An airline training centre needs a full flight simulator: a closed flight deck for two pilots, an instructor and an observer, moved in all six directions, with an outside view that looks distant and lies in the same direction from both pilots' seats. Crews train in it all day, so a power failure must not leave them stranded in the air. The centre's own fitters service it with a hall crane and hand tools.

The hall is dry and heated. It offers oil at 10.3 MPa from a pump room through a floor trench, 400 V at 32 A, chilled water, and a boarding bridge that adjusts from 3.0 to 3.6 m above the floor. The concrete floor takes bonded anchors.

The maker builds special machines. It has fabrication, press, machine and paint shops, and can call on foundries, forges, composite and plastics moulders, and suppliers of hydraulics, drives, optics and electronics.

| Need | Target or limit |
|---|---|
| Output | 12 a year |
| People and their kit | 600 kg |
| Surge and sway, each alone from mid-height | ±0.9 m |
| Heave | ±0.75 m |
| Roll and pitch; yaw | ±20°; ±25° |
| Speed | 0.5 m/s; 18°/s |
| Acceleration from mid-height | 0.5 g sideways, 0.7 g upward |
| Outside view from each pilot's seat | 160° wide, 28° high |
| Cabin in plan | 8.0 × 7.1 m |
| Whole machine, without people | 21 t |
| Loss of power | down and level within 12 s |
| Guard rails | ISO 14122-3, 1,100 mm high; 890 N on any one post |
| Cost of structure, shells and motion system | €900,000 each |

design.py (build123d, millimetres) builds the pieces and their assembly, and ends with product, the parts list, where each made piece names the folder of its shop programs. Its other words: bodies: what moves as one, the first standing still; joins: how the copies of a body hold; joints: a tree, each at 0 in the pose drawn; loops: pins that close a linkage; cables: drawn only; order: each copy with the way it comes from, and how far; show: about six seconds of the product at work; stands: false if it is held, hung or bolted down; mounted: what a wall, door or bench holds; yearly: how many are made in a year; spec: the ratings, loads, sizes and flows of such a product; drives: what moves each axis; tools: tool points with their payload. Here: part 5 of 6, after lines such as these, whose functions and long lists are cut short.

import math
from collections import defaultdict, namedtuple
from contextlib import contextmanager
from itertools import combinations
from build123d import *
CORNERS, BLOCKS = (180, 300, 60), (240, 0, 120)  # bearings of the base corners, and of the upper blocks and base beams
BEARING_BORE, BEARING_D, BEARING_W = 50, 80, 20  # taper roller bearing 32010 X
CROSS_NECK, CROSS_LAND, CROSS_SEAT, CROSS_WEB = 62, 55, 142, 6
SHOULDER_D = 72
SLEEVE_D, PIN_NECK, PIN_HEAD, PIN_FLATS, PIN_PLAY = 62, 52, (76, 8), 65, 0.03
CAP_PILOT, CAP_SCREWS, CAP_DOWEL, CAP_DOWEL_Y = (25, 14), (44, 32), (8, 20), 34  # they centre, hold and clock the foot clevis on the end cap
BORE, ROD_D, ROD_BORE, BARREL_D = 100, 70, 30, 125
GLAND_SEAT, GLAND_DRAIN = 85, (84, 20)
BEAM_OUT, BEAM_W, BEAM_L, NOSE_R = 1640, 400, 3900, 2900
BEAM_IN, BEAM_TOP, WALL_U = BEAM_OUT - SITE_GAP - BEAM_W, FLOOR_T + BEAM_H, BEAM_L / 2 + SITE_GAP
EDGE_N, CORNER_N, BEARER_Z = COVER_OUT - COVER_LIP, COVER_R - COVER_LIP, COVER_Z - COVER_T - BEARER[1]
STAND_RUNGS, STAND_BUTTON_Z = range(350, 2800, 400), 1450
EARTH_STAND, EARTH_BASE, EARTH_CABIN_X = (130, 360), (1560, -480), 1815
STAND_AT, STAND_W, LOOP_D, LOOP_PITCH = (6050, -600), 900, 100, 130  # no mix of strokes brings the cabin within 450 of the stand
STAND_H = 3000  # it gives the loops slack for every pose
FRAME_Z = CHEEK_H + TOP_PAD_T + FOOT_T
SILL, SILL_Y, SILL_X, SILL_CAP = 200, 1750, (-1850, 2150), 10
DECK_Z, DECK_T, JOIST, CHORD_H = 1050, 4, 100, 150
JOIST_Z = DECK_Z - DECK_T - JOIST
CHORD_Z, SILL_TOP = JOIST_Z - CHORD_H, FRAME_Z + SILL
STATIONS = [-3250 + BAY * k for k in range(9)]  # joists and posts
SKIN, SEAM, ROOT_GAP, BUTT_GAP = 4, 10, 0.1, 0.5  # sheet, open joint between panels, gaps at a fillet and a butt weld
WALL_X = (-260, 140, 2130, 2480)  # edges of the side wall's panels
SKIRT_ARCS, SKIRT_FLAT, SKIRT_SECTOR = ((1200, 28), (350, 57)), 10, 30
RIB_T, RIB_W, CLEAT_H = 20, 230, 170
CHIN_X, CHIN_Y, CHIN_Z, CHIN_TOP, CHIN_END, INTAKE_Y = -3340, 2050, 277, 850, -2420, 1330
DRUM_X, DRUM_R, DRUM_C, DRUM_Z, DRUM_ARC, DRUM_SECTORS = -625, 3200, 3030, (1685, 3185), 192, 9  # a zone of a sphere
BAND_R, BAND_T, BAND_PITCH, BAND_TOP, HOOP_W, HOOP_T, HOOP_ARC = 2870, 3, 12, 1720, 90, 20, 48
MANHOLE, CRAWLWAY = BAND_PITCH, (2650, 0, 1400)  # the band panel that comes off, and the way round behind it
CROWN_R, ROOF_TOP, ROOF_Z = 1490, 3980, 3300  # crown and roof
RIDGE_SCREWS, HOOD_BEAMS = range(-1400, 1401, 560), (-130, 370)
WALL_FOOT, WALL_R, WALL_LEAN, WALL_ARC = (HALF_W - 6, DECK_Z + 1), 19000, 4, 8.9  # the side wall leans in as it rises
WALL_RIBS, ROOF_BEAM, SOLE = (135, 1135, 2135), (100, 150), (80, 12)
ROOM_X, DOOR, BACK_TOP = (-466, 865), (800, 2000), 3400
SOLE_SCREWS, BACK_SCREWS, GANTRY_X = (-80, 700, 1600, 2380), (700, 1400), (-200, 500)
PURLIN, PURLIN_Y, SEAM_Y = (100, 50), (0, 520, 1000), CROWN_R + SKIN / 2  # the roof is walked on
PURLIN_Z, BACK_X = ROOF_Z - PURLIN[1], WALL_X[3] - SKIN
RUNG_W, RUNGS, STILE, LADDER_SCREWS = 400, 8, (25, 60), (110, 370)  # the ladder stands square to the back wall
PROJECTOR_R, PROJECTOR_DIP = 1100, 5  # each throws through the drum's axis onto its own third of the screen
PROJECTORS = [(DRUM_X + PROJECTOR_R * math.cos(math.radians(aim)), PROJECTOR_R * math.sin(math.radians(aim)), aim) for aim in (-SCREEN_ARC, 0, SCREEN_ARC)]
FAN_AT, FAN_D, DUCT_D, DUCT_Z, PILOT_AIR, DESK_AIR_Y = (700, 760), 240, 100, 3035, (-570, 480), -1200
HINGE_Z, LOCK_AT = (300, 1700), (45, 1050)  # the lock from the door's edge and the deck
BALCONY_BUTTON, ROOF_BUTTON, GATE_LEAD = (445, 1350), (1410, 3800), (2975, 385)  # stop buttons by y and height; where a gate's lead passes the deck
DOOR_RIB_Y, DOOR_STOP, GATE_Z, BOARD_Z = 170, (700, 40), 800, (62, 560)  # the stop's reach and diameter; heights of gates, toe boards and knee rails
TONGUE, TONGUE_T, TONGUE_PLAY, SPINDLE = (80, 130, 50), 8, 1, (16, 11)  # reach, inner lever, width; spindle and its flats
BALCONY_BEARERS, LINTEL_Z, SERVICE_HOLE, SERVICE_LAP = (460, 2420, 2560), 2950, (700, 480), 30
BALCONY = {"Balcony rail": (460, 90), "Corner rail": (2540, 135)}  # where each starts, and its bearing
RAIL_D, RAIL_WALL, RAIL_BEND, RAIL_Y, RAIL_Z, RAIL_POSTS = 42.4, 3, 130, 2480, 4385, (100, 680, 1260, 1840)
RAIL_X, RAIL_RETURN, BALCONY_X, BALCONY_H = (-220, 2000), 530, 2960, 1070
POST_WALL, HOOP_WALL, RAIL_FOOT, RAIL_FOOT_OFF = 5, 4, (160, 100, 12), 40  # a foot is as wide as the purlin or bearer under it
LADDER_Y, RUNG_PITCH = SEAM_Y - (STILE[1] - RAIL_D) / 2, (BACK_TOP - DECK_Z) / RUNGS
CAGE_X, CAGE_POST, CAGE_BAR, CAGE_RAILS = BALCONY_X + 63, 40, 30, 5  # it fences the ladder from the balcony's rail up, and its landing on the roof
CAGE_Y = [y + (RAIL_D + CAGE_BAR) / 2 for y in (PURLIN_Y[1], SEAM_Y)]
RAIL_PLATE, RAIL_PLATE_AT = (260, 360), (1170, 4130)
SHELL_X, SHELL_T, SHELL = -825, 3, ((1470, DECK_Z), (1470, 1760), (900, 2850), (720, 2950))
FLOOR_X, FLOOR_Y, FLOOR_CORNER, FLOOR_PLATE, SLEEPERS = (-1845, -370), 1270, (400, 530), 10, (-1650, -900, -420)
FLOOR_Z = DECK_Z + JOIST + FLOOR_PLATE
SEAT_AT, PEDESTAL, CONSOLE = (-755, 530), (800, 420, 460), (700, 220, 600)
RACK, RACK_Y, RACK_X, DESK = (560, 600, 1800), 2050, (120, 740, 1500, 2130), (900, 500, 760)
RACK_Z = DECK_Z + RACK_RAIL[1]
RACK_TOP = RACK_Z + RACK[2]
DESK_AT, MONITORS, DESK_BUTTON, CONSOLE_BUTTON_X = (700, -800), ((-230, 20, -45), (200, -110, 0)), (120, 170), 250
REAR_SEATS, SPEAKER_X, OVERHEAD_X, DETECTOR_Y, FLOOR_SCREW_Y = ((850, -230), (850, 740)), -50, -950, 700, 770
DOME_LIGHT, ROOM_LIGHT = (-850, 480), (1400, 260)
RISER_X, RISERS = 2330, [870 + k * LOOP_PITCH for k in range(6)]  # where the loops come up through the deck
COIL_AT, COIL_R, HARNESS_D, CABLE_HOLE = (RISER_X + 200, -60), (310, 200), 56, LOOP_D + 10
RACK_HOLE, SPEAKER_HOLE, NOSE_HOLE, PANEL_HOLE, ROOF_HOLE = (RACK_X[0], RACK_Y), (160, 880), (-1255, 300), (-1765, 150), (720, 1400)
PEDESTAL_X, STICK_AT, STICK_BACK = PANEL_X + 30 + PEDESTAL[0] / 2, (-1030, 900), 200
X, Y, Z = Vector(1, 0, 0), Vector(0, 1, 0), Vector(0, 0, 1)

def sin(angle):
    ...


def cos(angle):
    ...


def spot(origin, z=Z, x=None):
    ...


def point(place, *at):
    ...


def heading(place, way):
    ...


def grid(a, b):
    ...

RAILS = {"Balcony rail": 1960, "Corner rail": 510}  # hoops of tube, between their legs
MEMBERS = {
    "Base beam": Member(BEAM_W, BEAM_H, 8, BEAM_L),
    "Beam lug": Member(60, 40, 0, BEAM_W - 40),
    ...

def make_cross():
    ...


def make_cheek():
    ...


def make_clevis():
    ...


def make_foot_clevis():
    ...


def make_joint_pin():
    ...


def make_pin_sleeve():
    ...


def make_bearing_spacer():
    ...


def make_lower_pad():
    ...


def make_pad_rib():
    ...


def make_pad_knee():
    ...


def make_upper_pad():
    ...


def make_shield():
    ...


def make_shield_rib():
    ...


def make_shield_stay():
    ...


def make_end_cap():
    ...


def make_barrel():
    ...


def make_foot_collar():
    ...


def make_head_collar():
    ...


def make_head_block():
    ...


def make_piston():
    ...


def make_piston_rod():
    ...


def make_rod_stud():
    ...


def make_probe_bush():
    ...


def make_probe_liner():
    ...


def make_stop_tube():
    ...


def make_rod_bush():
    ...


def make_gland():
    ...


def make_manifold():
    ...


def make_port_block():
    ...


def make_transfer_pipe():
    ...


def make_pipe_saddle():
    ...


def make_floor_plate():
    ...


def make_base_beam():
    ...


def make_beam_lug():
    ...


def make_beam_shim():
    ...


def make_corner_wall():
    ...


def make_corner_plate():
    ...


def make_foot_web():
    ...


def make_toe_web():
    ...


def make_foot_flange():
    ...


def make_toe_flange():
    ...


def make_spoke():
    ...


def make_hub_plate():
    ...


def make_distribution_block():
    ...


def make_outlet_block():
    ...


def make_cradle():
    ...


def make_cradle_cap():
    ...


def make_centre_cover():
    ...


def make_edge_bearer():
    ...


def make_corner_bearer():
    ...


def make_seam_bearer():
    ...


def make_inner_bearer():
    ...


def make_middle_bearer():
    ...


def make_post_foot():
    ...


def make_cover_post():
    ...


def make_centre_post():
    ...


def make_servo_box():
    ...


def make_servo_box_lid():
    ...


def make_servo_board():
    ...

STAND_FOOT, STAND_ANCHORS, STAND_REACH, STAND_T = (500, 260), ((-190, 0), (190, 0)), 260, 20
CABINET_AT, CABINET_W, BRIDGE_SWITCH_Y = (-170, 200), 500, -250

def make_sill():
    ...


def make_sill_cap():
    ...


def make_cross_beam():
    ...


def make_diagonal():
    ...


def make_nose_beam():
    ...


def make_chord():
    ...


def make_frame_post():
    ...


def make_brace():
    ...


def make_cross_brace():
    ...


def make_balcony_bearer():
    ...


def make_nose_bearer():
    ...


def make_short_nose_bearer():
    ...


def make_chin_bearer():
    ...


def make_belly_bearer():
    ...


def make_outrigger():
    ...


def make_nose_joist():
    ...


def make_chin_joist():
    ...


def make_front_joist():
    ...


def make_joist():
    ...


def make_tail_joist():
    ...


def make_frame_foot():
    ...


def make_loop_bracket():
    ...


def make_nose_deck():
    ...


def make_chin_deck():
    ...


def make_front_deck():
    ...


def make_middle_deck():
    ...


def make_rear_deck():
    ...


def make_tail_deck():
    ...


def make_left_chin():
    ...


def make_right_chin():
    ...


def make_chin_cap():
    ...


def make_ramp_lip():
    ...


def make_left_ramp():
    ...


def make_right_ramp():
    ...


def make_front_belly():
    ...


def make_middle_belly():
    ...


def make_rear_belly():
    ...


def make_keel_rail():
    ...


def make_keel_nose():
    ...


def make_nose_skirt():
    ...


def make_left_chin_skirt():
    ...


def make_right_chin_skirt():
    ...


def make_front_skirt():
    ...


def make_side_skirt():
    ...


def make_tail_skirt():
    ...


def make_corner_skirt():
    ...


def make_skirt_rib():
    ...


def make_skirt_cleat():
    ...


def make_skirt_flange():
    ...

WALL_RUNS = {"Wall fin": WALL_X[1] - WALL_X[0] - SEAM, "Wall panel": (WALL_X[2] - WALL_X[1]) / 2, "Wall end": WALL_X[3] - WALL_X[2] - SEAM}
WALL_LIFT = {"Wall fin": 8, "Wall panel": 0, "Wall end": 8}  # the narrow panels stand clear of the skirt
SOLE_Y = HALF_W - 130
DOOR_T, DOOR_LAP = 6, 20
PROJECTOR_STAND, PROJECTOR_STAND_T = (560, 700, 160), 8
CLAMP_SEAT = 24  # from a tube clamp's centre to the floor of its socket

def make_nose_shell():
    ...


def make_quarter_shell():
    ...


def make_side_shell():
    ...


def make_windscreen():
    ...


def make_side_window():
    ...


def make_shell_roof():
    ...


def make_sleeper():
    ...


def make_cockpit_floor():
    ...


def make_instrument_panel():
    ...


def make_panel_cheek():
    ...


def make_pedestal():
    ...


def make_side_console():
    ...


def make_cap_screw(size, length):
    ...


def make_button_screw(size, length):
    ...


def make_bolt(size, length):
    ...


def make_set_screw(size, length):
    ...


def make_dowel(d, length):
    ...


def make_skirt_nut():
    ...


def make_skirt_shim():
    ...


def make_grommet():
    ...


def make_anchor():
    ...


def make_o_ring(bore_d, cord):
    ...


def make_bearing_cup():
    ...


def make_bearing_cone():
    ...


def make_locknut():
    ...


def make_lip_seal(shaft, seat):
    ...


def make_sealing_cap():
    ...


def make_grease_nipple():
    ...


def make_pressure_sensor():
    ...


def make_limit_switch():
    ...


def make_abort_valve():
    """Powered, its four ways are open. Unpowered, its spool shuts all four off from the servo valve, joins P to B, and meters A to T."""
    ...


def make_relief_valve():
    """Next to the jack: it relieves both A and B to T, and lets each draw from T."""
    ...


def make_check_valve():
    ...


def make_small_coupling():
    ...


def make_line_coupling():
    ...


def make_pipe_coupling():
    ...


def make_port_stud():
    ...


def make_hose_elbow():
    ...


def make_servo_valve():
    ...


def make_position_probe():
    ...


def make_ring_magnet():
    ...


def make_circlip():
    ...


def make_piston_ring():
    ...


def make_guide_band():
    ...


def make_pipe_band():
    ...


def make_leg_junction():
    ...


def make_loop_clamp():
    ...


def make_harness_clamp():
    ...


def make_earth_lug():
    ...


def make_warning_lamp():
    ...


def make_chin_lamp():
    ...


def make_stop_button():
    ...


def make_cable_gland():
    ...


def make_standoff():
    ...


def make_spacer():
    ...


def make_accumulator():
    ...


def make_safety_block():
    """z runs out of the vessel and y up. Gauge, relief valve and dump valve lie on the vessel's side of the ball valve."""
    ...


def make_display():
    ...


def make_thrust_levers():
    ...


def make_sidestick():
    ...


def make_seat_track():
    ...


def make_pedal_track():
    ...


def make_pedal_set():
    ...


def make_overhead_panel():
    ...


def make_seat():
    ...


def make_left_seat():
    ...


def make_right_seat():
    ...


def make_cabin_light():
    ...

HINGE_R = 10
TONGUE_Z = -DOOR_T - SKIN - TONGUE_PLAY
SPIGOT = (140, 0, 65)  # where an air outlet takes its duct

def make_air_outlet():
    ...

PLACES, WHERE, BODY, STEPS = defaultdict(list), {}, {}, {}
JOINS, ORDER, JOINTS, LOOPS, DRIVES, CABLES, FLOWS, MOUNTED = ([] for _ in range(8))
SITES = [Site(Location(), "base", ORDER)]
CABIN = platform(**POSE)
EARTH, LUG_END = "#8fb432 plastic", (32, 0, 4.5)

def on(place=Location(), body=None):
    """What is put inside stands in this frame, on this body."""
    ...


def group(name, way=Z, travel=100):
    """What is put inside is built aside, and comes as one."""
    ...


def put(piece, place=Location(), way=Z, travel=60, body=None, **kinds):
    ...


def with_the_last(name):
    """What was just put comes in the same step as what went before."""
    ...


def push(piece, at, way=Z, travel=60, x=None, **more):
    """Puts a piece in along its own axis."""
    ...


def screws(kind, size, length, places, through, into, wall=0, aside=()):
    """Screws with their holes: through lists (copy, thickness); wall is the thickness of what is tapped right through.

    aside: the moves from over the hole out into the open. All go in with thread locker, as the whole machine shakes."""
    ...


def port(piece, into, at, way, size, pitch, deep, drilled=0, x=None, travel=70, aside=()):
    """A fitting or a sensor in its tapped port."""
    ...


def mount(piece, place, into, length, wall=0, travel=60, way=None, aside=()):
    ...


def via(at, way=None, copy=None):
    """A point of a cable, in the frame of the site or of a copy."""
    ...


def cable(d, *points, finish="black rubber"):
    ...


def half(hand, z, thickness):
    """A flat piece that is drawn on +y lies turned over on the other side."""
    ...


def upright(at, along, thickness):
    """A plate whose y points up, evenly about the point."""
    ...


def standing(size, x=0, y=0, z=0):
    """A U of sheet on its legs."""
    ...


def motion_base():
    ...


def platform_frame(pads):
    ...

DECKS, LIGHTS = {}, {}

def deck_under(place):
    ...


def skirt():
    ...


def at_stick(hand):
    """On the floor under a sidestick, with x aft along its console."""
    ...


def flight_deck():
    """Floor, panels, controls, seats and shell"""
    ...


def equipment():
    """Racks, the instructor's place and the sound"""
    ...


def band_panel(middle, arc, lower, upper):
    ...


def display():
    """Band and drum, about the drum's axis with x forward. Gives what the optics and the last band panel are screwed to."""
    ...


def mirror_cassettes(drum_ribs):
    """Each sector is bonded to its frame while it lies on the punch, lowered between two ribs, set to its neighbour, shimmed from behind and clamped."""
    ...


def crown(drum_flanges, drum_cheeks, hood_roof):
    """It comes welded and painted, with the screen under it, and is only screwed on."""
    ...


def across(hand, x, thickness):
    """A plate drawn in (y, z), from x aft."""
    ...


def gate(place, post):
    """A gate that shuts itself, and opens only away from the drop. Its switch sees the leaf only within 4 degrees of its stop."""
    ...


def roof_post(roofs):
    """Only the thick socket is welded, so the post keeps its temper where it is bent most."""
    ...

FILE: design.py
def roof_rail(hand, roofs):
    """Every post stands over a purlin. The two halves run in along the back, up to the gate at the ladder."""
    inward, y, side = Y * -hand, hand * RAIL_Y, "Left" if hand < 0 else "Right"
    back = [y - hand * RAIL_RETURN, *((-PURLIN_Y[2], *PURLIN_Y) if hand < 0 else (SEAM_Y,))]
    places = [(RAIL_X[0], back[0]), *((x, y) for x in RAIL_POSTS), *((RAIL_X[1], at) for at in back)]
    posts = {}
    for at in places:
        with on(Pos(*at, ROOF_Z + SKIN)):
            posts[at] = roof_post(roofs[at[1]])
    with on(Pos(0, 0, RAIL_Z)), group(f"{side.lower()} roof rail"):
        rail = put("Roof rail", spot((RAIL_X[0] + CLAMP_SEAT, y, 0), X))
        for x in RAIL_POSTS:
            put("Rail tee", spot((x, y, 0), -Z, X), X, RAIL_X[1] - x + 20, clamp=[rail, posts[x, y]])
        for x, out, piece, (*tees, last) in zip(RAIL_X, (-X, X), ("Roof rail end", f"{side} back rail"), (back[:1], back)):
            corner = put("Rail elbow", spot((x, y, 0), inward, -out), out, clamp=rail)
            end = push(piece, Vector(x, y) + inward * CLAMP_SEAT, inward, clamp=corner)
            for at in tees:
                put("Rail tee", spot((x, at, 0), -Z, Y), inward, abs(last - at) + 20, clamp=[end, posts[x, at]])
            put("Rail elbow", spot((x, last, 0), -Z, -inward), inward, clamp=[end, posts[x, last]])
    knee = f"{side} knee rail"
    put(knee, spot((RAIL_X[1] - (RAIL_D + MEMBERS[knee].w) / 2, y, ROOF_Z + BOARD_Z[1]), inward, X), [(inward - X) * 80, Z * 700], weld=[posts[RAIL_X[1], at] for at in back])
    if hand < 0:
        gate(Pos(RAIL_X[1], back[-1], ROOF_Z + SKIN + GATE_Z), posts[RAIL_X[1], back[-1]])
        put("Rail plate", upright((RAIL_PLATE_AT[0], y + (RAIL_D + SKIN) / 2, RAIL_PLATE_AT[1]), X, SKIN), inward, weld=posts[RAIL_POSTS[2], y])
    return posts


def balcony(hand):
    """Rails with a toe board and a knee rail, and half of the gate to the boarding bridge."""
    for piece, (y, angle) in BALCONY.items():
        board = piece.replace("rail", "board")
        with on(Pos(BALCONY_X, hand * y, DECK_Z) * Rot(0, 0, angle * hand)):
            feet = [put("Balcony foot", Pos(x, 0, 0) * Rot(0, 0, turn * hand), weld=DECKS[5, hand]) for x, turn in ((0, 180 - angle), (RAILS[piece], angle))]
            hoop = put(piece, Pos(0, 0, RAIL_FOOT[2]), weld=feet)
            for z in BOARD_Z:
                put(board, spot((0, -hand * (RAIL_D + MEMBERS[board].w) / 2, z), X, Y), Y * -hand, weld=hoop)
        if piece == "Balcony rail":
            gate(spot((BALCONY_X, hand * y, DECK_Z + GATE_Z), Z * -hand, X), hoop)
    port("Cable gland", DECKS[5, hand], (GATE_LEAD[0], hand * GATE_LEAD[1], DECK_Z), Z, 16, 1.5, DECK_T + 3, travel=15)


def ladder(walls):
    """It is climbed along the balcony, inside its cage."""
    with on(Pos(WALL_X[3], LADDER_Y, DECK_Z)):
        foot = put("Ladder foot", spot((0, 0, SOLE[1] / 2), X, Y))
        screws("Cap screw", 8, 30, [Pos(x, 0, SOLE[1]) for x in LADDER_SCREWS], [(foot, SOLE[1])], deck_under, DECK_T)
        stiles = [put("Ladder stile", Pos(x + STILE[0] / 2, 0, SOLE[1]), weld=[foot, *behind]) for x, behind in ((0, walls), (RUNG_W + STILE[0], []))]
        for k in range(1, RUNGS + 1):
            put("Ladder rung", spot((STILE[0], 0, RUNG_PITCH * k - MEMBERS["Ladder rung"].h / 2), X, Y), -Y, weld=stiles)
        put("Ladder stay", spot((0, RUNG_W + STILE[0], PURLIN_Z - DECK_Z + 15), X - Y, -X - Y), Y, weld=[stiles[1], walls[0]])
    return stiles


def ladder_cage(walls, stiles, roof_posts):
    """Two posts outside the balcony's rail, with bars between them. They are tied over head height to the wall, and to the roof's rail."""
    low, top, front = DECK_Z + RAIL_FOOT[2] + BALCONY_H, RAIL_Z - 100, CAGE_X - CAGE_POST / 2
    sole = put("Cage sole", spot((CAGE_X - (SOLE[0] - CAGE_POST) / 2, CAGE_Y[0] - SOLE[0] / 2, DECK_Z + SOLE[1] / 2), Y, X), X)
    screws("Cap screw", 8, 30, [Pos(CAGE_X, y, DECK_Z + SOLE[1]) for y in (CAGE_Y[0] + 100, CAGE_Y[1] - 100)], [(sole, SOLE[1])], deck_under, DECK_T)
    posts = [put("Cage post", Pos(CAGE_X, y, DECK_Z + SOLE[1]), X, weld=sole) for y in CAGE_Y]
    for k in range(1, CAGE_RAILS + 1):
        put("Cage rail", spot((CAGE_X, CAGE_Y[0] + CAGE_POST / 2, low + (top - low) * k / CAGE_RAILS), Y, X), X, weld=posts)
    for y, own, wall, on_roof, beside in zip(CAGE_Y, posts, reversed(walls), roof_posts, ([], stiles)):
        put("Cage tie", spot((front, y, BACK_TOP - RUNG_PITCH - CAGE_BAR / 2), -X, Y), Y, weld=[own, wall, *beside[1:]])
        for z in (ROOF_Z + BOARD_Z[1], top):
            put("Landing rail", spot((front, y, z), -X, Y), [Y * 60, Z * -50, X * 1100], weld=[own, on_roof, *beside])


def back_wall(soles):
    """Sole, posts and lintel, with the sheets on them."""
    sole_bar, post_bar = MEMBERS["Back sole"], MEMBERS["Back post"]
    sole = put("Back sole", spot((BACK_X - SOLE[0] / 2, -sole_bar.length / 2, DECK_Z + SOLE[1] / 2), Y, X))
    screws("Cap screw", 8, 30, [Pos(BACK_X - SOLE[0] / 2, hand * y, DECK_Z + SOLE[1]) for hand in (-1, 1) for y in BACK_SCREWS], [(sole, SOLE[1])], deck_under, DECK_T)
    x = BACK_X - post_bar.w / 2
    posts = {hand * y: put("Back post", Pos(x, hand * y, DECK_Z + SOLE[1]), weld=sole) for hand in (-1, 1) for y in (PURLIN_Y[1], SEAM_Y)}
    lintel = put("Door lintel", spot((x, -MEMBERS["Door lintel"].length / 2, DECK_Z + DOOR[1] + 110), Y, X), travel=150, weld=[posts[hand * PURLIN_Y[1]] for hand in (-1, 1)])
    backs = {}
    for hand in (-1, 1):
        outer = put("Outer back", across(hand, BACK_X, SKIN), X + Z, weld=[soles[hand], posts[hand * SEAM_Y]])
        backs[hand] = [outer, put("Inner back", across(hand, BACK_X, SKIN), X, weld=[outer, sole, lintel, *(post for y, post in posts.items() if y * hand > 0)])]
    with on(Pos(BACK_X + WALL_X[3], 0, 0) * Rot(0, 0, 180)):
        rear_door(backs[-1][1], backs[1][1])
    return backs, posts


def compartment(drum_cheeks):
    """Walls, roof and the projectors' hood. Gives the hood's roof."""
    soles, ribs, rooms, fronts = {}, {}, {}, {}
    for hand in (-1, 1):
        soles[hand] = sole = put("Wall sole", spot((WALL_X[0] + SKIN, hand * SOLE_Y, DECK_Z + SOLE[1] / 2), X, Y))
        screws("Cap screw", 8, 30, [Pos(x, hand * SOLE_Y, DECK_Z + SOLE[1]) for x in SOLE_SCREWS], [(sole, SOLE[1])], deck_under, DECK_T)
        y = hand * (CROWN_R + SKIN + SOLE[0] / 2)
        inner = put("Room sole", spot((WALL_X[0] + 60, y, DECK_Z + SOLE[1] / 2), X, Y))
        screws("Cap screw", 8, 30, [Pos(x, y, DECK_Z + SOLE[1]) for x in SOLE_SCREWS[:2]], [(inner, SOLE[1])], deck_under, DECK_T)
        rooms[hand] = put("Room wall", upright((0, hand * SEAM_Y, 0), X, SKIN), weld=[inner, drum_cheeks[-hand]])
        put("Room post", Pos(sum(RACK_X[:2]) / 2, hand * (CROWN_R + SKIN + MEMBERS["Room post"].h / 2), DECK_Z + SOLE[1]), weld=[rooms[hand], inner])
        fronts[hand] = put("Front wall", across(hand, WALL_X[0], SKIN), weld=[sole, rooms[hand]])
        ribs[hand] = [put("Wall rib", across(hand, x - RIB_T / 2, RIB_T), weld=sole) for x in WALL_RIBS]
    backs, posts = back_wall(soles)
    z, beam_x = PURLIN_Z - ROOF_BEAM[1] / 2, [x - (RIB_T + ROOF_BEAM[0]) / 2 for x in WALL_RIBS]
    beams = [put("Roof beam", spot((beam_x[k], -MEMBERS["Roof beam"].length / 2, z), Y, X), travel=300, weld=[ribs[-1][k], ribs[1][k]]) for k in (1, 2)]
    round_beam = [X * 300, Z * 400]
    mount("Air outlet", spot((beam_x[1], DESK_AIR_Y, PURLIN_Z - ROOF_BEAM[1]), -Z, X), beams[0], 10, MEMBERS["Roof beam"].wall, way=[Z * -20, *round_beam], aside=round_beam)
    gantry = [put("Gantry beam", spot((x, -CROWN_R, z), Y, X), travel=900, weld=rooms.values()) for x in GANTRY_X]
    bulkhead = put("Bulkhead", across(1, ROOM_X[0], SKIN), travel=2200, weld=rooms.values())
    purlins, roofs = {}, defaultdict(list)  # by y: the purlin, and the sheets on it
    for hand in (-1, 1):
        rows = [*(("Inner purlin", y, [bulkhead, *gantry]) for y in PURLIN_Y), ("Seam purlin", SEAM_Y, []),
                ("Outer purlin", RAIL_Y - RAIL_RETURN, [fronts[hand], backs[hand][0]]), ("Outer purlin", RAIL_Y, [fronts[hand], backs[hand][0], ribs[hand][0]])]
        for piece, y, under in rows[hand > 0:]:
            under = [*beams, *under, *(post for at, post in posts.items() if at == hand * y)]
            purlins[hand * y] = put(piece, spot((BACK_X, hand * y, (PURLIN_Z + ROOF_Z) / 2), -X, Y), travel=800, weld=under)
    for hand in (-1, 1):
        inner_y, outer_y = [hand * y for y in (*PURLIN_Y, SEAM_Y)], [hand * y for y in (SEAM_Y, RAIL_Y - RAIL_RETURN, RAIL_Y)]
        with group(f"roof {len(PLACES['Inner roof']) + 1}", Z, 800):
            inner = put("Inner roof", half(hand, ROOF_Z, SKIN), weld=[rooms[hand], backs[hand][1], *(purlins[y] for y in inner_y)])
            put("Grommet", Pos(ROOF_HOLE[0], hand * ROOF_HOLE[1], ROOF_Z + SKIN), travel=20, press=inner)
            mount("Hood fan", spot((FAN_AT[0], hand * FAN_AT[1], ROOF_Z), -Z, Y * hand), inner, 10, SKIN)
            LIGHTS["room", hand] = mount("Cabin light", spot((ROOM_LIGHT[0], hand * ROOM_LIGHT[1], ROOF_Z), -Z, X), inner, 10, SKIN)
            if hand > 0:
                mount("Smoke detector", spot((RACK_X[2], DETECTOR_Y, ROOF_Z), -Z, Y), inner, 10, SKIN)
        outer = put("Outer roof", half(hand, ROOF_Z, SKIN), travel=700, weld=[rooms[hand], fronts[hand], backs[hand][0], *(purlins[y] for y in outer_y)])
        for sheet, lines in ((inner, inner_y), (outer, outer_y)):
            for y in lines:
                roofs[y].append(sheet)
        carriers = [fronts[hand], *ribs[hand], backs[hand][0]]
        starts = (WALL_X[0], WALL_X[1], WALL_RIBS[1], WALL_X[2] + SEAM)
        for k, (piece, x) in enumerate(zip(("Wall fin", "Wall panel", "Wall panel", "Wall end"), starts)):
            foot = spot((x + WALL_RUNS[piece] / 2, hand * WALL_FOOT[0], WALL_FOOT[1]), (0, -hand * cos(WALL_LEAN), -sin(WALL_LEAN)), (0, -hand * sin(WALL_LEAN), cos(WALL_LEAN)))
            panel = put(piece, foot * Pos(WALL_LIFT[piece], 0, 0), Y * hand, weld=carriers[k:k + 2])
        out = Vector(0, hand * cos(WALL_LEAN + WALL_ARC / 2), sin(WALL_LEAN + WALL_ARC / 2))
        push("Wall edge", point(foot, SKIRT_FLAT, 0, WALL_R) + out * WALL_R + X * WALL_RUNS["Wall end"] / 2, X, x=out, weld=panel)
    stiles, roof_posts = ladder(backs[1]), {}
    for hand in (-1, 1):
        roof_posts |= roof_rail(hand, roofs)
        balcony(hand)
    ladder_cage(backs[1], stiles, [roof_posts[RAIL_X[1], y] for y in (PURLIN_Y[1], SEAM_Y)])
    aims = [Pos(x, y, ROOF_Z + SKIN) * Rot(0, 0, aim) for x, y, aim in PROJECTORS]
    stands = [put("Projector stand", aim * standing(PROJECTOR_STAND), weld=roofs[side * PURLIN_Y[2]]) for aim, side in zip(aims, (-1, 0, 1))]
    back = put("Hood back", across(1, ROOM_X[1] - SKIN, SKIN), [X * 60, Z * 700], weld=[*rooms.values(), *roofs[0]])
    rafters = [put("Hood beam", spot((x, -CROWN_R, ROOF_TOP - MEMBERS["Hood beam"].h / 2), Y, X), travel=120, weld=rooms.values()) for x in HOOD_BEAMS]
    hood_roof = put("Hood roof", Pos(0, 0, ROOF_TOP), weld=[back, *rafters, *rooms.values()])
    corner = 2.5 * PROJECTOR_STAND_T
    reach = PROJECTOR_STAND[0] / 2 - corner
    top = Pos(-reach, 0, PROJECTOR_STAND[2] - corner) * Rot(0, -PROJECTOR_DIP, 0) * Pos(reach, 0, corner)
    for aim, stand in zip(aims, stands):
        mount("Projector", aim * top, stand, 16, PROJECTOR_STAND_T, way=[Z * 20, X * -1500, Z * 600], aside=[Z * 20, heading(aim, -X) * 2000, Z * 600])
    for _, y, _ in PROJECTORS:
        place = spot((ROOM_X[1], y, (ROOF_Z + ROOF_TOP) / 2), X, Y)
        cover = put("Hood cover", place, [X * 60, Z * 700])
        screws("Button screw", 4, 10, [place * Pos(a, b, SKIN) for a, b in grid(*(size + SERVICE_LAP for size in SERVICE_HOLE))], [(cover, SKIN)], back, SKIN)
    wall_button("roof", back, (ROOM_X[1], *ROOF_BUTTON))
    for hand in (-1, 1):
        wall_button(hand, backs[hand][1], (WALL_X[3], hand * BALCONY_BUTTON[0], DECK_Z + BALCONY_BUTTON[1]))
    return hood_roof


BUTTONS = {}  # each outside stop button, and the gland under it


def wall_button(key, wall, at):
    BUTTONS[key] = mount("Stop button", spot(at, X, Y), wall, 10, SKIN), port("Cable gland", wall, Vector(at) - Z * 150, X, 16, 1.5, SKIN + 3, x=Y, travel=15)


def rear_door(hinge_wall, latch_wall):
    """With x inward: it opens into the room, up to its stop. Turning the handle, from either side, opens the stop chain."""
    frame = SITES[-1].frame
    axis = Vector(WALL_X[3] + DOOR_T + HINGE_R, DOOR[0] / 2 + DOOR_LAP + HINGE_R + 2, DECK_Z)
    lock = spot((WALL_X[3] + DOOR_T, LOCK_AT[0] - DOOR[0] / 2, DECK_Z + LOCK_AT[1]), X, Y)
    for z in HINGE_Z:
        put("Hinge pin half", Pos(axis + Z * z), [X * 150, Z * 2400], weld=hinge_wall)
    switch = Vector(BACK_X, lock.position.Y - TONGUE[0] - 16, lock.position.Z)
    mount("Door switch", spot(switch, -X, Y), latch_wall, 10, SKIN)
    mount("Door stop", Pos(axis + (DOOR_STOP[0], DOOR_STOP[1] / 2 - HINGE_R)), deck_under, 25, DECK_T)
    with on(body="door"):
        with group("door", [Z * 50, X * 150, Z * 2400]):
            door = put("Door", Pos(0, 0, DECK_Z) * across(1, WALL_X[3], DOOR_T))
            for side in (-1, 1):
                put("Door rib", spot((WALL_X[3] + DOOR_T + MEMBERS["Door rib"].h / 2, side * DOOR_RIB_Y, DECK_Z + 100), Z, Y), X, weld=door)
            for z in HINGE_Z:
                put("Hinge eye half", Pos(axis + Z * z), X, weld=door)
        case = port("Door lock", door, lock.position, X, 24, 1.5, DOOR_T + 3, x=Y, travel=30, aside=[X * 170, Z * 1500])
        handle = put("Door handle", lock, body="door handle")
        with_the_last(handle)
        with on(lock, "door handle"):
            put("Latch tongue", Pos(0, 0, TONGUE_Z - TONGUE_T), -Z, 20)
            push("Button screw M8x12", (0, 0, TONGUE_Z - TONGUE_T), -Z, 20)
    JOINTS.append({"name": "door", "type": "hinge", "on": "cabin", "moves": "door", "at": point(frame, axis + Z * HINGE_Z[0]), "axis": heading(frame, Z),
                   "range": [0, 90], "after": {"door handle": -90}, "holds_by": "hand"})
    JOINTS.append({"name": "door handle", "type": "hinge", "on": "door", "moves": "door handle", "at": (frame * lock).position, "axis": heading(frame, X),
                   "range": [-90, 0], "holds_by": [case, handle]})


def from_cabinet(y):
    """Out of the terminal cabinet's back, and down behind the stand."""
    return [via((CABINET_W / 2 + out, y, z), way, "Terminal cabinet-1") for out, z, way in ((0, 60, X), (45, 15, -Z))]


def to_floor(y):
    """From the terminal cabinet to the floor, and forward under the lowest rung."""
    with on(Pos(STAND_AT[0], STAND_AT[1] + CABINET_AT[1] + y)):
        return [*from_cabinet(y), via((45, 0, STAND_RUNGS[-1]), -Z), via((45, 0, 150), -Z), via((-100, 0, 6), -X)]


def cable_stand(base_lug):
    """Where the loops and the base's trunks end, and the hall's cables plug in."""
    with on(Pos(*STAND_AT, 0)):
        feet, posts = [], []
        for hand in (-1, 1):
            with on(Pos(0, hand * STAND_W / 2, 0)):
                feet.append(put("Stand foot"))
                posts.append(put("Stand post", Pos(0, 0, STAND_T), weld=feet[-1]))
                MOUNTED.extend([feet[-1], *(put("Anchor", Pos(x, y, STAND_T)) for x, y in STAND_ANCHORS)])
        for z in STAND_RUNGS:
            put("Stand rung", spot((0, -MEMBERS["Stand rung"].length / 2, z), Y, X), X, 120, weld=posts)
        head = put("Stand head", Pos(0, 0, STAND_T + STAND_H), weld=posts)
        mount("Terminal cabinet", Pos(*CABINET_AT, STAND_H + 2 * STAND_T), head, 16, STAND_T)
        mount("Bridge switch", Pos(0, BRIDGE_SWITCH_Y, STAND_H + 2 * STAND_T), head, 25, STAND_T)
        for k in (-1, 0, 1):
            mount("Loop clamp", spot((-STAND_REACH, CABINET_AT[1] + k * LOOP_PITCH, STAND_T + STAND_H), -Z, X), head, 20, STAND_T)
        lug = mount("Earth lug", spot((*EARTH_STAND, STAND_T), Z, -Y), feet[1], 12)
        mount("Stop button", spot((MEMBERS["Stand post"].w / 2, -STAND_W / 2, STAND_BUTTON_Z), X, Y), posts[0], 10, MEMBERS["Stand post"].wall)
        cable(7, *from_cabinet(70), via((EARTH_STAND[0], EARTH_STAND[1] - 90, 90), -Z), via(LUG_END, -X, lug), finish=EARTH)
    cable(7, *to_floor(-80), via((BEAM_OUT + 150, EARTH_BASE[1], 5), -X), via((BEAM_OUT + 50, EARTH_BASE[1], BEAM_TOP - 30), Z), via(LUG_END, -X, base_lug), finish=EARTH)


PADS, LEADS, BASE_LUG = motion_base()
with on(CABIN, "cabin"):
    platform_frame(PADS)
    skirt()
    flight_deck()
    equipment()
    with on(DRUM_AXIS := Pos(DRUM_X, 0, 0) * Rot(0, 0, 180)):
        BAND_HOOPS, DRUM_RIBS, DRUM_FLANGES, DRUM_CHEEKS = display()
    HOOD_ROOF = compartment(DRUM_CHEEKS)
    with on(DRUM_AXIS):  # nothing on the cabin is welded from here on
        mirror_cassettes(DRUM_RIBS)
        crown(DRUM_FLANGES, DRUM_CHEEKS, HOOD_ROOF)
        band_panel(MANHOLE, BAND_PITCH, *BAND_HOOPS)
cable_stand(BASE_LUG)


# ---------------------------------------------------------------- cables beyond the legs
RACK_FRONT, RACK_LEADS, RACK_LINKS, TRAY_Z = RACK_Y - RACK[1] / 2 + 20, RACK_Y - 250, RACK_Y - 185, CHORD_Z - 60

def rear_loops():
    """Chilled water, data and power hang from the stand to the tail. Beside them the cabin's cross harness keeps its slack in a coil."""
    ends = ([via((RISER_X, -RISERS[0] + 360, TRAY_Z - 60), Y), via((RISER_X, RISERS[0] - 360, TRAY_Z - 60), Y), via((RISER_X, RISERS[0], DECK_Z - 10), Z),
             via((RISER_X, RISERS[0], DECK_Z + 60), Z), via((RISER_X, RACK_FRONT, 2000), Y)],
            [via((RISER_X, -RISERS[1], 2100), Z), via((1900, -1200, 2650), (-3, -1, 0)), via((RACK_X[2], -RACK_FRONT, 2650), -Y)],
            [via((RISER_X, -RISERS[2], DECK_Z + 60), Z), via((RISER_X, -RACK_FRONT, 1800), -Y)])
    for k, (y, end, finish) in enumerate(zip(RISERS, ends, ("#2c2a34 plastic", "#8d89a3 plastic", "#3f3849 plastic"))):
        with on(CABIN.inverse() * Pos(STAND_AT[0] - STAND_REACH, STAND_AT[1] + CABINET_AT[1] + RISERS[1] - y, 0), "base"):
            start = [via((0, 0, STAND_H + 2 * STAND_T), -Z), via((0, 0, STAND_H - 60), -Z), via((-250, -40, 1300), (-2, 0, -5)), via((-1800, -300, 420 - 40 * k), (-6, -1, 0)),
                     via((-3000, -490, 1140), (-2, 0, 5))]
        cable(LOOP_D, *start, via((RISER_X, -y, FRAME_Z), Z), via((RISER_X, -y, SILL_TOP - 85), Z), *end, finish=finish)
    for k, y in enumerate(RISERS[3:]):
        z, x = 1620 - 130 * k, RISER_X + 130 + 90 * k
        angles = range(0, 541, 90)  # a turn and a half, winding inward
        radii = [COIL_R[0] + (COIL_R[1] - COIL_R[0]) * angle / angles[-1] for angle in angles]
        lanes = [0] * 5 + [LOOP_PITCH / 4, LOOP_PITCH / 2]
        coil = [via((COIL_AT[0] - r * cos(angle), lane - y, COIL_AT[1] - r * sin(angle)), (sin(angle), 0, -cos(angle))) for angle, r, lane in zip(angles, radii, lanes)]
        cable(HARNESS_D, via((RISER_X, -RACK_FRONT, z), Y), via((RISER_X, -y, DECK_Z + 30), -Z), via((RISER_X, -y, FRAME_Z + 70), -Z), *coil, via((COIL_AT[0], lanes[-1] - y, 430), Z),
              via((x, 480 - y, TRAY_Z + 20), Y), via((x, y - 520, TRAY_Z - 50), Y), via((RISER_X, y, DECK_Z - 20), Z), via((RISER_X, RACK_FRONT, z), Y))


def cabin_wiring():
    """From the racks under the deck to the flight deck, and over them to the projectors"""
    raised = DECK_Z + JOIST / 2
    for hand in (-1, 1):
        at = lambda x, y, z, way=None: via((x, hand * y, z), way and (way.X, hand * way.Y, way.Z))
        rack = lambda k: [at(RACK_HOLE[0] + 22 * k, RACK_Y, RACK_Z, -Z), at(RACK_HOLE[0] + 22 * k, RACK_Y - 100, JOIST_Z + 25, -Y), at(RACK_HOLE[0] + 22 * k, SILL_Y - 200, JOIST_Z + 25, -Y)]
        for a, b in zip(RACK_X, RACK_X[1:]):
            cable(30, at(a + 120, RACK_LINKS, RACK_TOP, Z), at((a + b) / 2, RACK_LINKS, RACK_TOP + 190, X), at(b - 120, RACK_LINKS, RACK_TOP, -Z))
        cable(8, *rack(1), at(*SPEAKER_HOLE, DECK_Z, Z), at(60, SPEAKER_HOLE[1], DECK_Z + 160, -X))
        cable(6, at(RACK_HOLE[0], RACK_Y + 30, RACK_Z, -Z), at(RACK_HOLE[0], RACK_Y + 30, JOIST_Z, -Z), via((0, 0, -12), Z, f"Belly lamp-{1 + (hand > 0)}"))
        fork = lambda way: at(*NOSE_HOLE, raised, way)
        cable(20, *rack(0), at(-150, 1100, TRAY_Z, -X), at(NOSE_HOLE[0] + 300, NOSE_HOLE[1], TRAY_Z, -X), fork(Z))
        cable(10, fork(-Y), at(PEDESTAL_X - STICK_BACK, 12, FLOOR_Z, Z), at(PEDESTAL_X - STICK_BACK, 12, FLOOR_Z + PEDESTAL[2], Z))
        cable(8, fork(Y), at(STICK_AT[0], STICK_AT[1] - 60, raised, Y), at(*STICK_AT, FLOOR_Z, Z), at(*STICK_AT, FLOOR_Z + CONSOLE[2], Z))
        behind = lambda: at(*PANEL_HOLE, FLOOR_Z + 100, Z)
        cable(16, fork(Y - X), at(SLEEPERS[0] + 80, 935, raised, -X), at(SLEEPERS[0] - 30, 935, raised, -X), at(PANEL_HOLE[0], 835, raised, -Y), at(PANEL_HOLE[0], PANEL_HOLE[1] + 70, raised, -Y), at(*PANEL_HOLE, FLOOR_Z + 10, Z), behind())
        cable(8, behind(), at(PANEL_HOLE[0] + 20, 340, FLOOR_Z + 330, Y), via((-35, 0, 68), X, f"Pedal set-{1 + (hand > 0)}"))
        for k in range(1, 4):
            cable(10, behind(), via((0, 0, -220), Z, f"Display-{k + 3 * (hand > 0)}"))
        round_wall = lambda k: [at(RACK_X[1], RACK_LEADS + 30 * k, RACK_TOP, Z), at(ROOM_X[1] + 60 + 30 * k, CROWN_R, RACK_TOP + 200, -Y)]
        sockets = [via((320, 0, 160), -X, f"Projector-{2 + hand}"), via((200, -270, 160), Y, "Projector-2")]
        for k, socket in enumerate(sockets if hand < 0 else sockets[:1]):
            cable(20, *round_wall(k), *(at(ROOF_HOLE[0] + 25 * k, ROOF_HOLE[1], ROOF_Z + z, Z) for z in (-20, 60)), socket)
        cable(6, *round_wall(-1), at(FAN_AT[0], PURLIN_Y[2] + 100, PURLIN_Z - 25, -Y), via((FAN_D / 2 + 6, 0, 75), -X, f"Hood fan-{1 + (hand > 0)}"))
        if hand < 0:
            cable(6, *rack(-1), at(-150, 1400, TRAY_Z, -X), at(-2900, 1400, TRAY_Z, -X), at(CHIN_X + 170, SILL_Y - 100, SILL_TOP + 60, Y), at(CHIN_X + 170, SILL_Y + 80, SILL_TOP + 60, Y), via((0, 0, -12), Z, "Chin lamp-1"))
    for k, (d, end) in enumerate(((10, via((0, -55, 60), Y, "Touch screen-1")), (10, via((0, -55, 60), Y, "Touch screen-2")), (6, via((-34, 0, 30), X, "Stop button-2")))):
        x, y, back = RACK_HOLE[0] - 12 * k, -SPEAKER_HOLE[1] - 20, DESK_AT[1] - DESK[1] / 2 - 20  # under the gangway, and up the desk's back edge
        cable(d, via((x, 25 - RACK_Y, RACK_Z), -Z), via((x, 100 - RACK_Y, JOIST_Z + 55), Y), via((x, y - 250, JOIST_Z + 55), Y), via((SPEAKER_HOLE[0] + 12 - 12 * k, y, DECK_Z + 10), Z),
              via((DESK_AT[0] - DESK[0] / 2, back, DECK_Z + 300 + 20 * k), X + Z), via((DESK_AT[0] - 100 + 20 * k, back, DECK_Z + DESK[2]), Z), end)
    with on(at_stick(-1)):
        edge = -CONSOLE[1] / 2
        cable(6, via((20, 0, 0), Z), via((CONSOLE_BUTTON_X, edge + 10, 460)), via((CONSOLE_BUTTON_X + 100, edge - 30, 600), Z), via((34, 0, 30), -X, "Stop button-1"))
    centre_post = [via((SHELL_X - r + 40, 0, z - 20), (SHELL[1][0] - SHELL[2][0], 0, SHELL[2][1] - SHELL[1][1])) for r, z in SHELL[1:3]]
    cable(12, via((*PANEL_HOLE, FLOOR_Z + 100), Z), *centre_post, via((SHELL_X - SHELL[3][0] + 40, 0, SHELL[3][1] - 70)), via((-347, 60, 40), X, "Overhead panel-1"))
    cable(6, via((RACK_X[2], RACK_LEADS, RACK_TOP), Z), via((RACK_X[2], CROWN_R, PURLIN_Z - 20), -Y), via((RACK_X[2], PURLIN_Y[2] - 60, PURLIN_Z - 20), -Y), via((50, 0, 15), -X, "Smoke detector-1"))


def lighting():
    """From the power cabinet to the room's two lights, and on over the beams to the flight deck's"""
    under, between = PURLIN_Z - 20, (PURLIN_Z + ROOF_Z) / 2
    cable(8, via((RACK_X[3] - 220, -RACK_LEADS, RACK_TOP), Z), via((1560, -1680, DUCT_Z), Y - X * 3), via((ROOM_LIGHT[0], -SEAM_Y + 150, under - 20), Y),
          via((ROOM_LIGHT[0], 80 - PURLIN_Y[1], under), Y), via((0, 55, 25), -Y, LIGHTS["room", -1]))
    cable(8, via((0, -55, 25), -Y, LIGHTS["room", -1]), via((ROOM_LIGHT[0], 0, under), Y), via((0, 55, 25), -Y, LIGHTS["room", 1]))
    for hand in (-1, 1):
        cable(8, via((-125, 0, 25), -X, LIGHTS["room", hand]), via((GANTRY_X[0] - 70, hand * ROOM_LIGHT[1], between), -X), via((ROOM_X[0] + 100, hand * 300, DUCT_Z), -Z),
              via((ROOM_X[0] - 20, hand * 340, SHELL[-1][1] - 30), -X), via((DOME_LIGHT[0] + 100, hand * 340, SHELL[-1][1] - 25), -X), via((0, hand * 55, 25), Y * -hand, LIGHTS["dome", hand]))


def stop_chain():
    """The leads of door, gates and outside stop buttons"""
    wall, fence = WALL_X[3] + 8, CAGE_Y[0] + 40
    for hand, gate_switch in ((-1, "Gate switch-2"), (1, "Gate switch-3")):
        button, gland = BUTTONS[hand]
        cable(6, via((RACK_X[3] + 200, hand * RACK_FRONT, 2400), Y * -hand), via((BACK_X - 80, hand * 1300, 2400), Y * -hand), via((BACK_X - 80, hand * 700, 2400), Y * -hand),
              via((0, 0, -70), Z, gland), via((0, 0, 30), Z, gland), via((hand * 70, -70, 50), Y, button), via((hand * 34, 0, 30), X * -hand, button))
        x, y = GATE_LEAD[0], hand * GATE_LEAD[1]
        cable(5, via((0, 0, 28), Z, gate_switch), via((x + 55, y, DECK_Z + GATE_Z - 40), -Z), via((x, y, DECK_Z + 400), -Z), via((x, y, DECK_Z - 30), -Z),
              via((STATIONS[-1] + 60, y, JOIST_Z - 30), -X), via((RISER_X + 160, 200 - RISERS[3], JOIST_Z - 30 + 5 * hand), -Y),
              *(via((RISER_X + 40, 5 * hand - RISERS[3], DECK_Z + z), Z) for z in (-30, 60)), via((RISER_X + 40, -RACK_FRONT + 20, DECK_Z + 180 + 10 * hand), -Y))
    button = BUTTONS[1][0]
    cable(5, via((34, -20, 20), X, button), via((90, -150, 20), -Y, button), via((-12, 0, 9), X, "Door switch-1"))
    cable(5, via((34, 20, 20), X, button), via((wall, fence, 2700), Z), via((wall, fence, BACK_TOP - 10), Z), via((BACK_X - 10, fence, BACK_TOP + 15), -X), via((BACK_X - 120, fence, ROOF_Z + 10), -X),
          via((RAIL_X[1] + 200, fence, ROOF_Z + 10), -X), via((RAIL_X[1] + 70, fence + 150, ROOF_Z + 12), Y), via((RAIL_X[1] + 70, PURLIN_Y[2], ROOF_Z + 250), Z),
          via((RAIL_X[1] + 75, PURLIN_Y[2] + 80, ROOF_Z + GATE_Z - 40), Z), via((0, 0, 28), -Z, "Gate switch-1"))
    button, gland = BUTTONS["roof"]
    cable(6, via((34, 0, 30), X, button), via((65, -70, 50), -Y, button), via((0, 0, 30), -Z, gland), via((0, 0, -30), -Z, gland), *(via((ROOF_HOLE[0] + 25, ROOF_HOLE[1], ROOF_Z + z), -Z) for z in (60, -20)),
          via((ROOM_X[1] + 90, CROWN_R, RACK_TOP + 200), Y), via((RACK_X[1], RACK_LEADS + 30, RACK_TOP), -Z))


def air_ducts():
    """From the air handler to each pilot and to the instructor, ahead of the door's swing"""
    runs = ((2, ((1500, 1330, -X), (100, PILOT_AIR[1], -X))), (1, ((1550, 1200, -X), (850, 350, -X - Y * 3), (100, -PILOT_AIR[1], -X))), (3, ((1850, 1050, -X * 2 - Y), (1520, 500, -Y), (1520, -850, -Y))))
    for k, (outlet, run) in enumerate(runs):
        start = via((RACK_X[3] - 180 + k * LOOP_PITCH, RACK_Y - RACK[1] / 2, RACK_TOP - 60), -Y)
        cable(DUCT_D, start, *(via((x, y, DUCT_Z), way) for x, y, way in run), via(SPIGOT, -X, f"Air outlet-{outlet}"), finish="aluminium")


def base_trunks():
    """24 V, the bus and both stop channels, from the stand along the floor and under the cover to the three servo boxes"""
    high = BEARER_Z - 30

    def run(k):
        lane = STAND_AT[1] + CABINET_AT[1] - 12 * k
        return [*to_floor(-12 * k), via((BEAM_OUT + 150, lane, 6), -X), via((BEAM_OUT + 40, lane, BEAM_TOP - 30), Z), via((BEAM_OUT - 200, lane, high), -X), via((950, lane, high), -X)]

    for k, corner in enumerate(CORNERS):
        start = run(k)
        with on(Rot(0, 0, corner)):
            cable(10, *start, via((900, 0, high), X), *LEADS[corner]["trunk", 0])
    cable(6, *run(3), via((0, 0, 75), -Z, "Pressure switch-1"))
    cable(6, *from_cabinet(-190), via((34, 0, 30), -X, f"Stop button-{len(PLACES['Stop button'])}"))
    cable(6, via((200, 30 - CABINET_W / 2, 60), -Y, "Terminal cabinet-1"), via((60, 50, 50), -Y, "Bridge switch-1"), via((20, 0, 40), -X, "Bridge switch-1"))


with on(CABIN, "cabin"):
    rear_loops()
    cabin_wiring()
    lighting()
    stop_chain()
    air_ducts()
base_trunks()


def copies(piece, shape):
    return [place * shape for place in PLACES[piece]]


if __name__ == "__main__":
    assembly = Compound(children=[
        *copies("Base beam", make_base_beam()),  # Base beam
        *copies("Beam lug", make_beam_lug()),  # Beam lug
        *copies("Beam shim", make_beam_shim()),  # Beam shim
        *copies("Floor plate", make_floor_plate()),  # Floor plate
        *copies("Corner wall", make_corner_wall()),  # Corner wall
        *copies("Corner plate", make_corner_plate()),  # Corner plate
        *copies("Toe web", make_toe_web()),  # Toe web
        *copies("Toe flange", make_toe_flange()),  # Toe flange
        *copies("Foot web", make_foot_web()),  # Foot web
        *copies("Foot flange", make_foot_flange()),  # Foot flange
        *copies("Bolt M24x90", make_bolt(24, 90)),  # Bolt M24x90
        *copies("Spoke", make_spoke()),  # Spoke
        *copies("Cradle", make_cradle()),  # Cradle
        *copies("Post foot", make_post_foot()),  # Post foot
        *copies("Cover post", make_cover_post()),  # Cover post
        *copies("Centre post", make_centre_post()),  # Centre post
        *copies("Edge bearer", make_edge_bearer()),  # Edge bearer
        *copies("Corner bearer", make_corner_bearer()),  # Corner bearer
        *copies("Seam bearer", make_seam_bearer()),  # Seam bearer
        *copies("Inner bearer", make_inner_bearer()),  # Inner bearer
        *copies("Middle bearer", make_middle_bearer()),  # Middle bearer
        *copies("Hub plate", make_hub_plate()),  # Hub plate
        *copies("Distribution block", make_distribution_block()),  # Distribution block
        *copies("Cap screw M12x35", make_cap_screw(12, 35)),  # Cap screw M12x35
        *copies("Check valve", make_check_valve()),  # Check valve
        *copies("Cap screw M8x30", make_cap_screw(8, 30)),  # Cap screw M8x30
        *copies("Accumulator", make_accumulator()),  # Accumulator
        *copies("Safety block", make_safety_block()),  # Safety block
        *copies("Pressure switch", make_pressure_sensor()),  # Pressure switch
        *copies("Cradle cap", make_cradle_cap()),  # Cradle cap
        *copies("Cap screw M8x40", make_cap_screw(8, 40)),  # Cap screw M8x40
        *copies("Line coupling", make_line_coupling()),  # Line coupling
        *copies("Anchor", make_anchor()),  # Anchor
        *copies("Outlet block", make_outlet_block()),  # Outlet block
        *copies("Cap screw M12x120", make_cap_screw(12, 120)),  # Cap screw M12x120
        *copies("Small coupling", make_small_coupling()),  # Small coupling
        *copies("Port stud", make_port_stud()),  # Port stud
        *copies("Hose elbow", make_hose_elbow()),  # Hose elbow
        *copies("Earth lug", make_earth_lug()),  # Earth lug
        *copies("Cap screw M8x12", make_cap_screw(8, 12)),  # Cap screw M8x12
        *copies("Warning lamp", make_warning_lamp()),  # Warning lamp
        *copies("Servo box", make_servo_box()),  # Servo box
        *copies("Cap screw M6x12", make_cap_screw(6, 12)),  # Cap screw M6x12
        *copies("Cable gland", make_cable_gland()),  # Cable gland
        *copies("Standoff", make_standoff()),  # Standoff
        *copies("Servo board", make_servo_board()),  # Servo board
        *copies("Spacer", make_spacer()),  # Spacer
        *copies("Servo box lid", make_servo_box_lid()),  # Servo box lid
        *copies("Cap screw M4x10", make_cap_screw(4, 10)),  # Cap screw M4x10
        *copies("Centre cover", make_centre_cover()),  # Centre cover
        *copies("Button screw M8x25", make_button_screw(8, 25)),  # Button screw M8x25
        *copies("Button screw M8x16", make_button_screw(8, 16)),  # Button screw M8x16
        *copies("Dowel", make_dowel(16, 50)),  # Dowel
        *copies("Lower pad", make_lower_pad()),  # Lower pad
        *copies("Pad rib", make_pad_rib()),  # Pad rib
        *copies("Pad knee", make_pad_knee()),  # Pad knee
        *copies("Barrel", make_barrel()),  # Barrel
        *copies("Foot collar", make_foot_collar()),  # Foot collar
        *copies("Head collar", make_head_collar()),  # Head collar
        *copies("Head block", make_head_block()),  # Head block
        *copies("Piston", make_piston()),  # Piston
        *copies("Probe bush", make_probe_bush()),  # Probe bush
        *copies("Probe liner", make_probe_liner()),  # Probe liner
        *copies("Ring magnet", make_ring_magnet()),  # Ring magnet
        *copies("Circlip", make_circlip()),  # Circlip
        *copies("Piston ring", make_piston_ring()),  # Piston ring
        *copies("Guide band", make_guide_band()),  # Guide band
        *copies("Plug O-ring", make_o_ring(28, 2.5)),  # Plug O-ring
        *copies("Piston rod", make_piston_rod()),  # Piston rod
        *copies("Rod stud", make_rod_stud()),  # Rod stud
        *copies("Set screw M8x16", make_set_screw(8, 16)),  # Set screw M8x16
        *copies("Stop tube", make_stop_tube()),  # Stop tube
        *copies("Rod bush", make_rod_bush()),  # Rod bush
        *copies("Large O-ring", make_o_ring(93, 4)),  # Large O-ring
        *copies("Gland", make_gland()),  # Gland
        *copies("Rod seal", make_lip_seal(ROD_D, GLAND_SEAT)),  # Rod seal
        *copies("Rod wiper", make_lip_seal(ROD_D, GLAND_SEAT)),  # Rod wiper
        *copies("Cap screw M16x65", make_cap_screw(16, 65)),  # Cap screw M16x65
        *copies("End cap", make_end_cap()),  # End cap
        *copies("Position probe", make_position_probe()),  # Position probe
        *copies("Set screw M8x25", make_set_screw(8, 25)),  # Set screw M8x25
        *copies("Clevis", make_clevis()),  # Clevis
        *copies("Foot clevis", make_foot_clevis()),  # Foot clevis
        *copies("Cap dowel", make_dowel(*CAP_DOWEL)),  # Cap dowel
        *copies("Cap screw M12x70", make_cap_screw(12, 70)),  # Cap screw M12x70
        *copies("Small O-ring", make_o_ring(29, 3)),  # Small O-ring
        *copies("Manifold", make_manifold()),  # Manifold
        *copies("Cap screw M12x100", make_cap_screw(12, 100)),  # Cap screw M12x100
        *copies("Relief valve", make_relief_valve()),  # Relief valve
        *copies("Abort valve", make_abort_valve()),  # Abort valve
        *copies("Servo valve", make_servo_valve()),  # Servo valve
        *copies("Cap screw M10x160", make_cap_screw(10, 160)),  # Cap screw M10x160
        *copies("Pressure sensor", make_pressure_sensor()),  # Pressure sensor
        *copies("Pipe coupling", make_pipe_coupling()),  # Pipe coupling
        *copies("Transfer pipe", make_transfer_pipe()),  # Transfer pipe
        *copies("Port block", make_port_block()),  # Port block
        *copies("Pipe saddle", make_pipe_saddle()),  # Pipe saddle
        *copies("Pipe band", make_pipe_band()),  # Pipe band
        *copies("Limit switch", make_limit_switch()),  # Limit switch
        *copies("Leg junction", make_leg_junction()),  # Leg junction
        *copies("Cap screw M5x25", make_cap_screw(5, 25)),  # Cap screw M5x25
        *copies("Cross", make_cross()),  # Cross
        *copies("Grease nipple", make_grease_nipple()),  # Grease nipple
        *copies("Bearing cup", make_bearing_cup()),  # Bearing cup
        *copies("Bearing cone", make_bearing_cone()),  # Bearing cone
        *copies("Pin seal", make_lip_seal(SLEEVE_D, BEARING_D)),  # Pin seal
        *copies("Bearing spacer", make_bearing_spacer()),  # Bearing spacer
        *copies("Trunnion seal", make_lip_seal(CROSS_LAND, SHOULDER_D)),  # Trunnion seal
        *copies("Cheek", make_cheek()),  # Cheek
        *copies("Joint pin", make_joint_pin()),  # Joint pin
        *copies("Pin sleeve", make_pin_sleeve()),  # Pin sleeve
        *copies("Locknut", make_locknut()),  # Locknut
        *copies("Cap screw M20x90", make_cap_screw(20, 90)),  # Cap screw M20x90
        *copies("Sealing cap", make_sealing_cap()),  # Sealing cap
        *copies("Upper pad", make_upper_pad()),  # Upper pad
        *copies("Cap screw M20x70", make_cap_screw(20, 70)),  # Cap screw M20x70
        *copies("Shield", make_shield()),  # Shield
        *copies("Shield rib", make_shield_rib()),  # Shield rib
        *copies("Shield stay", make_shield_stay()),  # Shield stay
        *copies("Cap screw M10x60", make_cap_screw(10, 60)),  # Cap screw M10x60
        *copies("Cross beam", make_cross_beam()),  # Cross beam
        *copies("Sill", make_sill()),  # Sill
        *copies("Diagonal", make_diagonal()),  # Diagonal
        *copies("Sill cap", make_sill_cap()),  # Sill cap
        *copies("Nose beam", make_nose_beam()),  # Nose beam
        *copies("Frame post", make_frame_post()),  # Frame post
        *copies("Brace", make_brace()),  # Brace
        *copies("Chord", make_chord()),  # Chord
        *copies("Belly bearer", make_belly_bearer()),  # Belly bearer
        *copies("Nose joist", make_nose_joist()),  # Nose joist
        *copies("Chin joist", make_chin_joist()),  # Chin joist
        *copies("Front joist", make_front_joist()),  # Front joist
        *copies("Outrigger", make_outrigger()),  # Outrigger
        *copies("Joist", make_joist()),  # Joist
        *copies("Tail joist", make_tail_joist()),  # Tail joist
        *copies("Cross brace", make_cross_brace()),  # Cross brace
        *copies("Balcony bearer", make_balcony_bearer()),  # Balcony bearer
        *copies("Nose bearer", make_nose_bearer()),  # Nose bearer
        *copies("Short nose bearer", make_short_nose_bearer()),  # Short nose bearer
        *copies("Loop bracket", make_loop_bracket()),  # Loop bracket
        *copies("Frame foot", make_frame_foot()),  # Frame foot
        *copies("Nose deck", make_nose_deck()),  # Nose deck
        *copies("Chin deck", make_chin_deck()),  # Chin deck
        *copies("Front deck", make_front_deck()),  # Front deck
        *copies("Middle deck", make_middle_deck()),  # Middle deck
        *copies("Rear deck", make_rear_deck()),  # Rear deck
        *copies("Tail deck", make_tail_deck()),  # Tail deck
        *copies("Loop clamp", make_loop_clamp()),  # Loop clamp
        *copies("Cap screw M8x20", make_cap_screw(8, 20)),  # Cap screw M8x20
        *copies("Harness clamp", make_harness_clamp()),  # Harness clamp
        *copies("Grommet", make_grommet()),  # Grommet
        *copies("Chin bearer", make_chin_bearer()),  # Chin bearer
        *copies("Left chin", make_left_chin()),  # Left chin
        *copies("Chin cap", make_chin_cap()),  # Chin cap
        *copies("Chin lamp", make_chin_lamp()),  # Chin lamp
        *copies("Belly lamp", make_chin_lamp()),  # Belly lamp
        *copies("Left ramp", make_left_ramp()),  # Left ramp
        *copies("Ramp lip", make_ramp_lip()),  # Ramp lip
        *copies("Keel nose", make_keel_nose()),  # Keel nose
        *copies("Button screw M4x10", make_button_screw(4, 10)),  # Button screw M4x10
        *copies("Front belly", make_front_belly()),  # Front belly
        *copies("Middle belly", make_middle_belly()),  # Middle belly
        *copies("Rear belly", make_rear_belly()),  # Rear belly
        *copies("Keel rail", make_keel_rail()),  # Keel rail
        *copies("Cap screw M8x55", make_cap_screw(8, 55)),  # Cap screw M8x55
        *copies("Right chin", make_right_chin()),  # Right chin
        *copies("Right ramp", make_right_ramp()),  # Right ramp
        *copies("Bolt M24x65", make_bolt(24, 65)),  # Bolt M24x65
        *copies("Nose skirt", make_nose_skirt()),  # Nose skirt
        *copies("Skirt rib", make_skirt_rib()),  # Skirt rib
        *copies("Left chin skirt", make_left_chin_skirt()),  # Left chin skirt
        *copies("Skirt cleat", make_skirt_cleat()),  # Skirt cleat
        *copies("Front skirt", make_front_skirt()),  # Front skirt
        *copies("Side skirt", make_side_skirt()),  # Side skirt
        *copies("Tail skirt", make_tail_skirt()),  # Tail skirt
        *copies("Corner skirt", make_corner_skirt()),  # Corner skirt
        *copies("Right chin skirt", make_right_chin_skirt()),  # Right chin skirt
        *copies("Skirt flange", make_skirt_flange()),  # Skirt flange
        *copies("Skirt shim", make_skirt_shim()),  # Skirt shim
        *copies("Skirt nut", make_skirt_nut()),  # Skirt nut
        *copies("Sleeper", make_sleeper()),  # Sleeper
        *copies("Cockpit floor", make_cockpit_floor()),  # Cockpit floor
        *copies("Instrument panel", make_instrument_panel()),  # Instrument panel
        *copies("Panel cheek", make_panel_cheek()),  # Panel cheek
        *copies("Pedestal", make_pedestal()),  # Pedestal
        *copies("Side console", make_side_console()),  # Side console
        *copies("Display", make_display()),  # Display
        *copies("Thrust levers", make_thrust_levers()),  # Thrust levers
        *copies("Sidestick", make_sidestick()),  # Sidestick
        *copies("Pedal set", make_pedal_set()),  # Pedal set
        *copies("Pedal track", make_pedal_track()),  # Pedal track
        *copies("Seat track", make_seat_track()),  # Seat track
        *copies("Left seat", make_left_seat()),  # Left seat
        *copies("Right seat", make_right_seat()),  # Right seat
        *copies("Cap screw M8x16", make_cap_screw(8, 16)),  # Cap screw M8x16
        *copies("Seat", make_seat()),  # Seat
        *copies("Stop button", make_stop_button()),  # Stop button
        *copies("Cap screw M4x12", make_cap_screw(4, 12)),  # Cap screw M4x12
        *copies("Side shell", make_side_shell()),  # Side shell
        *copies("Nose shell", make_nose_shell()),  # Nose shell
        *copies("Quarter shell", make_quarter_shell()),  # Quarter shell
        *copies("Shell roof", make_shell_roof()),  # Shell roof
        *copies("Overhead panel", make_overhead_panel()),  # Overhead panel
        *copies("Air outlet", make_air_outlet()),  # Air outlet
        *copies("Cabin light", make_cabin_light()),  # Cabin light
        *copies("Side window", make_side_window()),  # Side window
        *copies("Windscreen", make_windscreen()),  # Windscreen
